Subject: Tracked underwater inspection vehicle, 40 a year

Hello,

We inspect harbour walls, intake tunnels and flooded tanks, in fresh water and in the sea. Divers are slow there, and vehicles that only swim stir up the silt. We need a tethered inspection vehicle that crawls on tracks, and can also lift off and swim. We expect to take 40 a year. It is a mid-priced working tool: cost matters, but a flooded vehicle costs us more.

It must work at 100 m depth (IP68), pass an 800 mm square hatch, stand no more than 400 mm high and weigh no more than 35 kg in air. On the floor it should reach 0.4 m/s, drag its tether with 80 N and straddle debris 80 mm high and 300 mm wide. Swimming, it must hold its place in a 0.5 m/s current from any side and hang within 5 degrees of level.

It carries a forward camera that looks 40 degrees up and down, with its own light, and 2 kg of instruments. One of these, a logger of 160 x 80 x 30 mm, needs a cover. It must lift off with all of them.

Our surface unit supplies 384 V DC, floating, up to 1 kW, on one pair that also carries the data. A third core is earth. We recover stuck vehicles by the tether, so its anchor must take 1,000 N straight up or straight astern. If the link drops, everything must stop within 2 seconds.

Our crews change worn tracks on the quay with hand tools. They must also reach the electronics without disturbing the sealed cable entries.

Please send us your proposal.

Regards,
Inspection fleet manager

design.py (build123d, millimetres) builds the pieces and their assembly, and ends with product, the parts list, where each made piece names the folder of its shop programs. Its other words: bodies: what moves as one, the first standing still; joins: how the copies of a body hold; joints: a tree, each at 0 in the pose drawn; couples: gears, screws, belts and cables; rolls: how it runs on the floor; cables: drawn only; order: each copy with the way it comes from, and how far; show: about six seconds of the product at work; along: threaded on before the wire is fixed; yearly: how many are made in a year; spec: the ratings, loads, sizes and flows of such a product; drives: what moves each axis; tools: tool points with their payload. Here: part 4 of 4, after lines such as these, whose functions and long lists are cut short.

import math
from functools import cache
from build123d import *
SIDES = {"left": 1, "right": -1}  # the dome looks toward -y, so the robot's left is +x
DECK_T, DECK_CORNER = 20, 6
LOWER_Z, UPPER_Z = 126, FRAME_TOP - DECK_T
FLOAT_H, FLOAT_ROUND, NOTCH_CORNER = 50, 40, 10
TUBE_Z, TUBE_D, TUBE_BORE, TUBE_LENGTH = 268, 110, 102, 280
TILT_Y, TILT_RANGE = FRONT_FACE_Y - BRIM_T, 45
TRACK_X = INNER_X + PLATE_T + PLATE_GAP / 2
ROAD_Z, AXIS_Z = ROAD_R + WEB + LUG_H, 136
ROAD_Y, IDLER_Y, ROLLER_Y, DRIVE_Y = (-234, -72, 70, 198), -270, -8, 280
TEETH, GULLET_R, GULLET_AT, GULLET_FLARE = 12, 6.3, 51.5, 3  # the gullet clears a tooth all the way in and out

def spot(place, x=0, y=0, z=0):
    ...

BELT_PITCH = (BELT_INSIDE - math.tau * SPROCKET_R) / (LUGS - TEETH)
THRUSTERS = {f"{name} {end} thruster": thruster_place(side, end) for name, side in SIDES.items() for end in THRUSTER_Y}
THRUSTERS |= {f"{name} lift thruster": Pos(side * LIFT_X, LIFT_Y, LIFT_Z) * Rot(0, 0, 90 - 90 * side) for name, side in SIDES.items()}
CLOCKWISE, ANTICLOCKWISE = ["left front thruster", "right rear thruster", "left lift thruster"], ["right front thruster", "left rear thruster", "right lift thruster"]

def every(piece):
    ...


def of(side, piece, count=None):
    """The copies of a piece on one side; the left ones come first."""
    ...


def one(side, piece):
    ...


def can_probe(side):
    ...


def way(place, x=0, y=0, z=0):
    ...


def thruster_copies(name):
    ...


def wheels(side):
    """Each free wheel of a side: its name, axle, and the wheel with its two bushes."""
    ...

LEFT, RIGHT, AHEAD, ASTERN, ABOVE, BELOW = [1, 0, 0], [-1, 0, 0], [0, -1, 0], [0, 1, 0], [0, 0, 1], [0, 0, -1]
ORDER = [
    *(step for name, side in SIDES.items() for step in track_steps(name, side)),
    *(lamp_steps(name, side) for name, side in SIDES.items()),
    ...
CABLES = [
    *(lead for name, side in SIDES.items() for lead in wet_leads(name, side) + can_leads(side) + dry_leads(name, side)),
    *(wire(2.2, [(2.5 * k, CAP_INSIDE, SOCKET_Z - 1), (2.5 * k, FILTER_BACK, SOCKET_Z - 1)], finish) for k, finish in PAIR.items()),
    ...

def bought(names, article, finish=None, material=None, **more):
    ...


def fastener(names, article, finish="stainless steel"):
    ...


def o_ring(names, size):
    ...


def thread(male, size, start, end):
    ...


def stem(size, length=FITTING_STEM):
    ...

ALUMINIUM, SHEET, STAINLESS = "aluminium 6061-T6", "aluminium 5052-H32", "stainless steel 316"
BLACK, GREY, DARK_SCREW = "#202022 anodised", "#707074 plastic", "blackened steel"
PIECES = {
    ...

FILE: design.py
    **bought("Lip seal", "high-pressure rotary shaft seal 14 x 24 x 7 for 25 bar, short NBR lip on a 316 support ring", "black rubber", "rubber NBR", grams=5),
    **bought("Contact spring", "canted-coil contact spring ring, bore 99, coil 2, tinned beryllium copper, 10 A", "tin", "phosphor bronze", grams=1.5, flexible=True),
    **bought("Key", "parallel key DIN 6885 A 4 x 4 x 20", "stainless steel", STAINLESS, grams=2.4),
    **bought("Shaft clip", "DIN6799 12"),
    **bought("Earth tag", "toothed earth tag M4", "brass", "brass", grams=0.5),
    **bought("Grommet", "cable grommet 13 for an 18 mm hole in 3 mm sheet", "black rubber", "rubber EPDM", grams=1.3),
    **bought("Belt cord", "rubberised aramid cord fabric 1 mm, wound endless 100 wide", "black rubber", "fabric", grams=175),
    **bought("Lamp gasket", "flat gasket 29 x 33 x 1", "black rubber", "rubber EPDM", grams=0.2),
    **bought("Anode", "Al-Zn-In anode 26 x 10", "aluminium", grams=11),
    **bought("Tether eye", "swivelling lifting point M10 with through bolt, 250 kg in every direction", "stainless steel", STAINLESS, grams=140, threads=stem(10, 24)),
    **bought("Eye nut", "lock nut DIN 985 M10", "stainless steel", STAINLESS, grams=11, threads=[thread(False, 10, (0, 0, 0), (0, 0, 10))]),
    **bought("Saddle washer, Track washer, Bar washer", "large washer ISO 7093 M6", "stainless steel", STAINLESS, grams=2.8),
    **bought("Float spacer", "hexagon spacer M3 x 50, male and female", "stainless steel", STAINLESS, grams=10,
             threads=[thread(True, 3, (0, 0, 0), (0, 0, -8)), thread(False, 3, (0, 0, FLOAT_H), (0, 0, FLOAT_H - 8))]),
    **o_ring("Tube O-ring", "97x3"), **o_ring("Face O-ring", "92x2"), **o_ring("Can O-ring", "52x2.5"), **o_ring("Lamp O-ring", "28x1.5"),
    **o_ring("Port O-ring", "10x1.5"), **o_ring("Socket O-ring", "12x1.5"), **bought("Shaft O-ring", "ORING 14x2", "black rubber", "rubber NBR"),
    **fastener("Bezel screw", "ISO4762 M2x10", DARK_SCREW), **fastener("Yoke screw", "ISO4762 M2x6"), **fastener("Board screw, Controller screw", "ISO4762 M3x6"),
    **fastener("Hub screw", "ISO4762 M3x8"), **fastener("Bulkhead screw", "ISO4762 M3x10"),
    **fastener("Ring screw", "ISO4762 M3x16", DARK_SCREW), **fastener("Cap screw, Rear ear screw, Lift screw, Mount screw, Converter screw, Chopper screw", "ISO4762 M3x16"),
    **fastener("Thruster screw, Filter screw", "ISO4762 M3x20"), **fastener("Front ear screw", "ISO4762 M3x25", DARK_SCREW),
    **fastener("Earth screw", "ISO4762 M4x6"), **fastener("Tray screw, Anode screw", "ISO4762 M4x10"), **fastener("Drive screw, Gearbox screw, Bridge screw", "ISO4762 M4x12"), **fastener("Lamp screw", "ISO4762 M4x20"),
    **fastener("Cradle screw", "ISO4762 M4x30"), **fastener("Drum screw", "ISO4762 M5x25"), **fastener("Deck screw", "ISO4762 M5x30"), **fastener("Saddle screw", "ISO4762 M6x25"),
    **fastener("Bar screw", "ISO4762 M6x20"), **fastener("Track bolt", "ISO4762 M6x30"),
    **fastener("Tension screw, Hood screw", "ISO7380 M3x8", DARK_SCREW), **fastener("Can screw", "ISO7380 M3x8"), **fastener("Skin screw", "ISO7380 M5x40", DARK_SCREW),
    **fastener("Post screw", "ISO7380 M5x12", DARK_SCREW), **fastener("Panel screw", "ISO10642 M3x10", DARK_SCREW), **fastener("Sprocket screw", "ISO4026 M5x10"), **fastener("Jack screw", "ISO4026 M3x20"),
    **fastener("Servo screw", "TAPPING 2.2x6.5"), **fastener("Camera screw", "TAPPING 2.2x9.5"),
    **fastener("Track nut", "CLINCH M6"), **fastener("Tray nut", "CLINCH M3"), **fastener("Standoff", "STANDOFF M3x10"),
}

# What moves
BODIES = {"frame": ["Lower deck-1"], "camera": ["Servo horn-1", "Camera yoke-1", *every("Yoke screw"), "Camera-1", *every("Camera screw")]}
JOINTS = [{"name": "camera tilt", "type": "hinge", "on": "frame", "moves": "camera", "at": [0, TILT_Y, TUBE_Z], "axis": LEFT, "range": [-TILT_RANGE, TILT_RANGE]}]
DRIVES = [{"joint": "camera tilt", "by": ["Servo-1", "Servo horn-1"], "rated": 0.2, "peak": 0.35, "speed": 60}]
COUPLES = []
JOINS = [["Leak probe-1", "Bulkhead-1", "glue"], ["Leak probe-2", "Sealing flange-1", "glue"], *([copy, "Tray-1", "press"] for copy in every("Standoff") + every("Tray nut"))]
for name, side in SIDES.items():
    turning = ("Output shaft", "Gearmotor shaft", "Shaft clip", "Key", "Sprocket", "Sprocket screw", "Drum", "Drum screw")
    BODIES[f"{name} sprocket"] = [copy for piece in turning for copy in of(side, piece)] + of(side, "Bearing inner ring", 2)
    JOINTS.append({"name": f"{name} track", "type": "hinge", "on": "frame", "moves": f"{name} sprocket", "at": [side * TRACK_X, DRIVE_Y, AXIS_Z], "axis": LEFT})
    DRIVES.append({"joint": f"{name} track", "by": [one(side, "Gearmotor"), one(side, "Gearmotor shaft")], "rated": 4.9, "peak": 10, "speed": 486})
    for wheel, axle, parts in wheels(side):
        BODIES[wheel] = parts
        JOINTS.append({"name": wheel, "type": "hinge", "on": "frame", "moves": wheel, "at": [side * TRACK_X, *axle], "axis": LEFT})
        COUPLES.append({"follows": wheel, "drive": f"{name} track", "between": [parts[0], one(side, "Sprocket")], "belt": one(side, "Belt")})
        JOINS += [[bush, parts[0], "press"] for bush in parts[1:]]
    JOINS += [[nut, one(side, "Inner track plate"), "press"] for nut in of(side, "Track nut")]
    JOINS += [[ring, one(side, "Output shaft"), "press"] for ring in of(side, "Bearing inner ring", 2)]
    JOINS += [[block, one(side, "Motor can"), "glue"] for block in of(side, "Trim block")]
    stack = [copy for piece in ("Outer track plate", "Foam cheek", "Track foam") for copy in of(side, piece)]
    JOINS += [[block, base, "glue"] for block, base in zip(stack[1:], stack)]
    JOINS += [[one(side, "Belt"), one(side, "Belt cord"), "overmould"], [can_probe(side), one(side, "Motor mount"), "glue"], [one(side, "Lip seal"), one(side, "Drive flange"), "press"]]
    JOINS += [[skirt, one(side, "Belt"), "glue"] for skirt in of(side, "Belt skirt")]  # cold-vulcanised
    JOINS += [[one(side, "Hub bush"), one(side, "Hub"), "press"], [one(side, "LED module"), one(side, "Lamp body"), "glue"]]
for name, place in THRUSTERS.items():
    BODIES[name] = thruster_copies(name)[1:]
    JOINTS.append({"name": name, "type": "hinge", "on": "frame", "moves": name, "at": list(spot(place)), "axis": way(place, z=1)})
    DRIVES.append({"joint": name, "by": thruster_copies(name), "rated": 0.5, "peak": 0.6, "speed": 21600})


def thrust(names, turns):
    return {name: 360 * turns * (1 if name in CLOCKWISE else -1) for name in names}


def crawl(turns):
    """Both sprockets turn, and the belts carry the robot one pitch for each tooth."""
    return {f"{name} track": 360 * turns for name in SIDES} | {"roll": round(turns * TEETH * BELT_PITCH, 1)}


LIFTERS = [name for name in THRUSTERS if "lift" in name]
PUSHERS = [name for name in THRUSTERS if name not in LIFTERS]

product = {
    "name": "Tracked underwater inspection crawler",
    "yearly": 40,
    "pieces": PIECES,
    "bodies": BODIES,
    "joins": JOINS,
    "joints": JOINTS,
    "couples": COUPLES,
    "drives": DRIVES,
    "rolls": {"along": AHEAD, "wheels": []},
    "tools": [{"on": "Lower deck-1", "at": [0, 0, LOWER_Z + DECK_T], "payload_kg": 2}],
    # Supply: 384 V DC, 2.5 A, floating, from the surface unit through the tether socket and the line filter to the converter.
    #   Data ride on the same pair: the filter's chokes keep the converter off the carrier, and its isolated tap takes only the signal to the modem.
    #   The stop button, ground-fault trip and insulation monitor are in the surface unit and cut this supply, and so every drive.
    #   The socket's third pin is earthed on the bare heat bridge. From there the bond runs over bare, dry faces only: the cap's pilot, the rear flange's land inside its face seal,
    #   a contact spring, the tube, the other contact spring and the dome flange. Screws with bare seats and threads bond the dome ring, and each saddle with its anode.
    #   Converter, speed controllers and chopper are pasted to the heat bridge, which takes their heat to the cap and the water at about 0.8 K/W.
    # 24 V, regulated, at most 37.5 A of the converter's 42 A: converter to fuse board; from there 40 A to each speed controller, 20 A to the control board and 20 A to the brake chopper,
    #   which takes up to 470 W of braking and holds the rail under 27 V. Thrust is capped to keep the rail within 900 W, and so the converter's draw within 1 kW.
    # 5 V, 2 A: regulator on the control board, behind a 1 A fuse, for its controller, the computer with modem and camera, the servo, encoders and sensors.
    # Six thrusters, 11 A each: three cores through a penetrator each to the speed controller of their side, which a signal lead ties to the control board.
    # Two track motors, 3 A rated and 6 A peak, with their Hall encoders and leak probes: one eight-core lead each, by a wet plug, to an H-bridge on the control board.
    #   They have no brakes. Each bridge has a 10 A fuse and a shunt, by which the board holds it to 6 A, the gearbox's 10 N m.
    # Two lamps, 0.5 A each: two cores each to a switch and a 1 A fuse of its own on the control board.
    # Servo, depth sensor and the housing's two leak probes: a lead each to the control board. Camera: USB lead to the computer. The board stops all drives 1 s after the last command.
    # Each kind of lead has a keyed plug of its own on the control board: supply XT30, track motors Micro-Fit 8-way, lamps JST PH 2-way, servo PH 3-way,
    #   speed controllers PH 4-way, computer XH 4-way, leak probes GH 2-way, depth sensor GH 4-way
    "cables": CABLES,
    "order": ORDER,
    "show": [
        {"move": thrust(LIFTERS, 4) | thrust(PUSHERS, 4), "seconds": 1.5, "steady": True},
        {"light": True, "move": {"camera tilt": TILT_RANGE}, "seconds": 1},
        {"move": crawl(1.5) | thrust(LIFTERS, 8), "seconds": 2, "steady": True},
        {"move": crawl(0.5) | {"camera tilt": -TILT_RANGE}, "seconds": 1.5},
    ],
    "spec": {
        "grams": 30000,
        "volts": 384, "watts": 1000, "ip": 68,  # to 100 m
        "loads": [*({"on": "Tether eye-1", "newtons": 1000, "way": pull} for pull in (ABOVE, ASTERN)), *({"joint": f"{name} track", "newton_metres": 10} for name in SIDES)],
    },
}
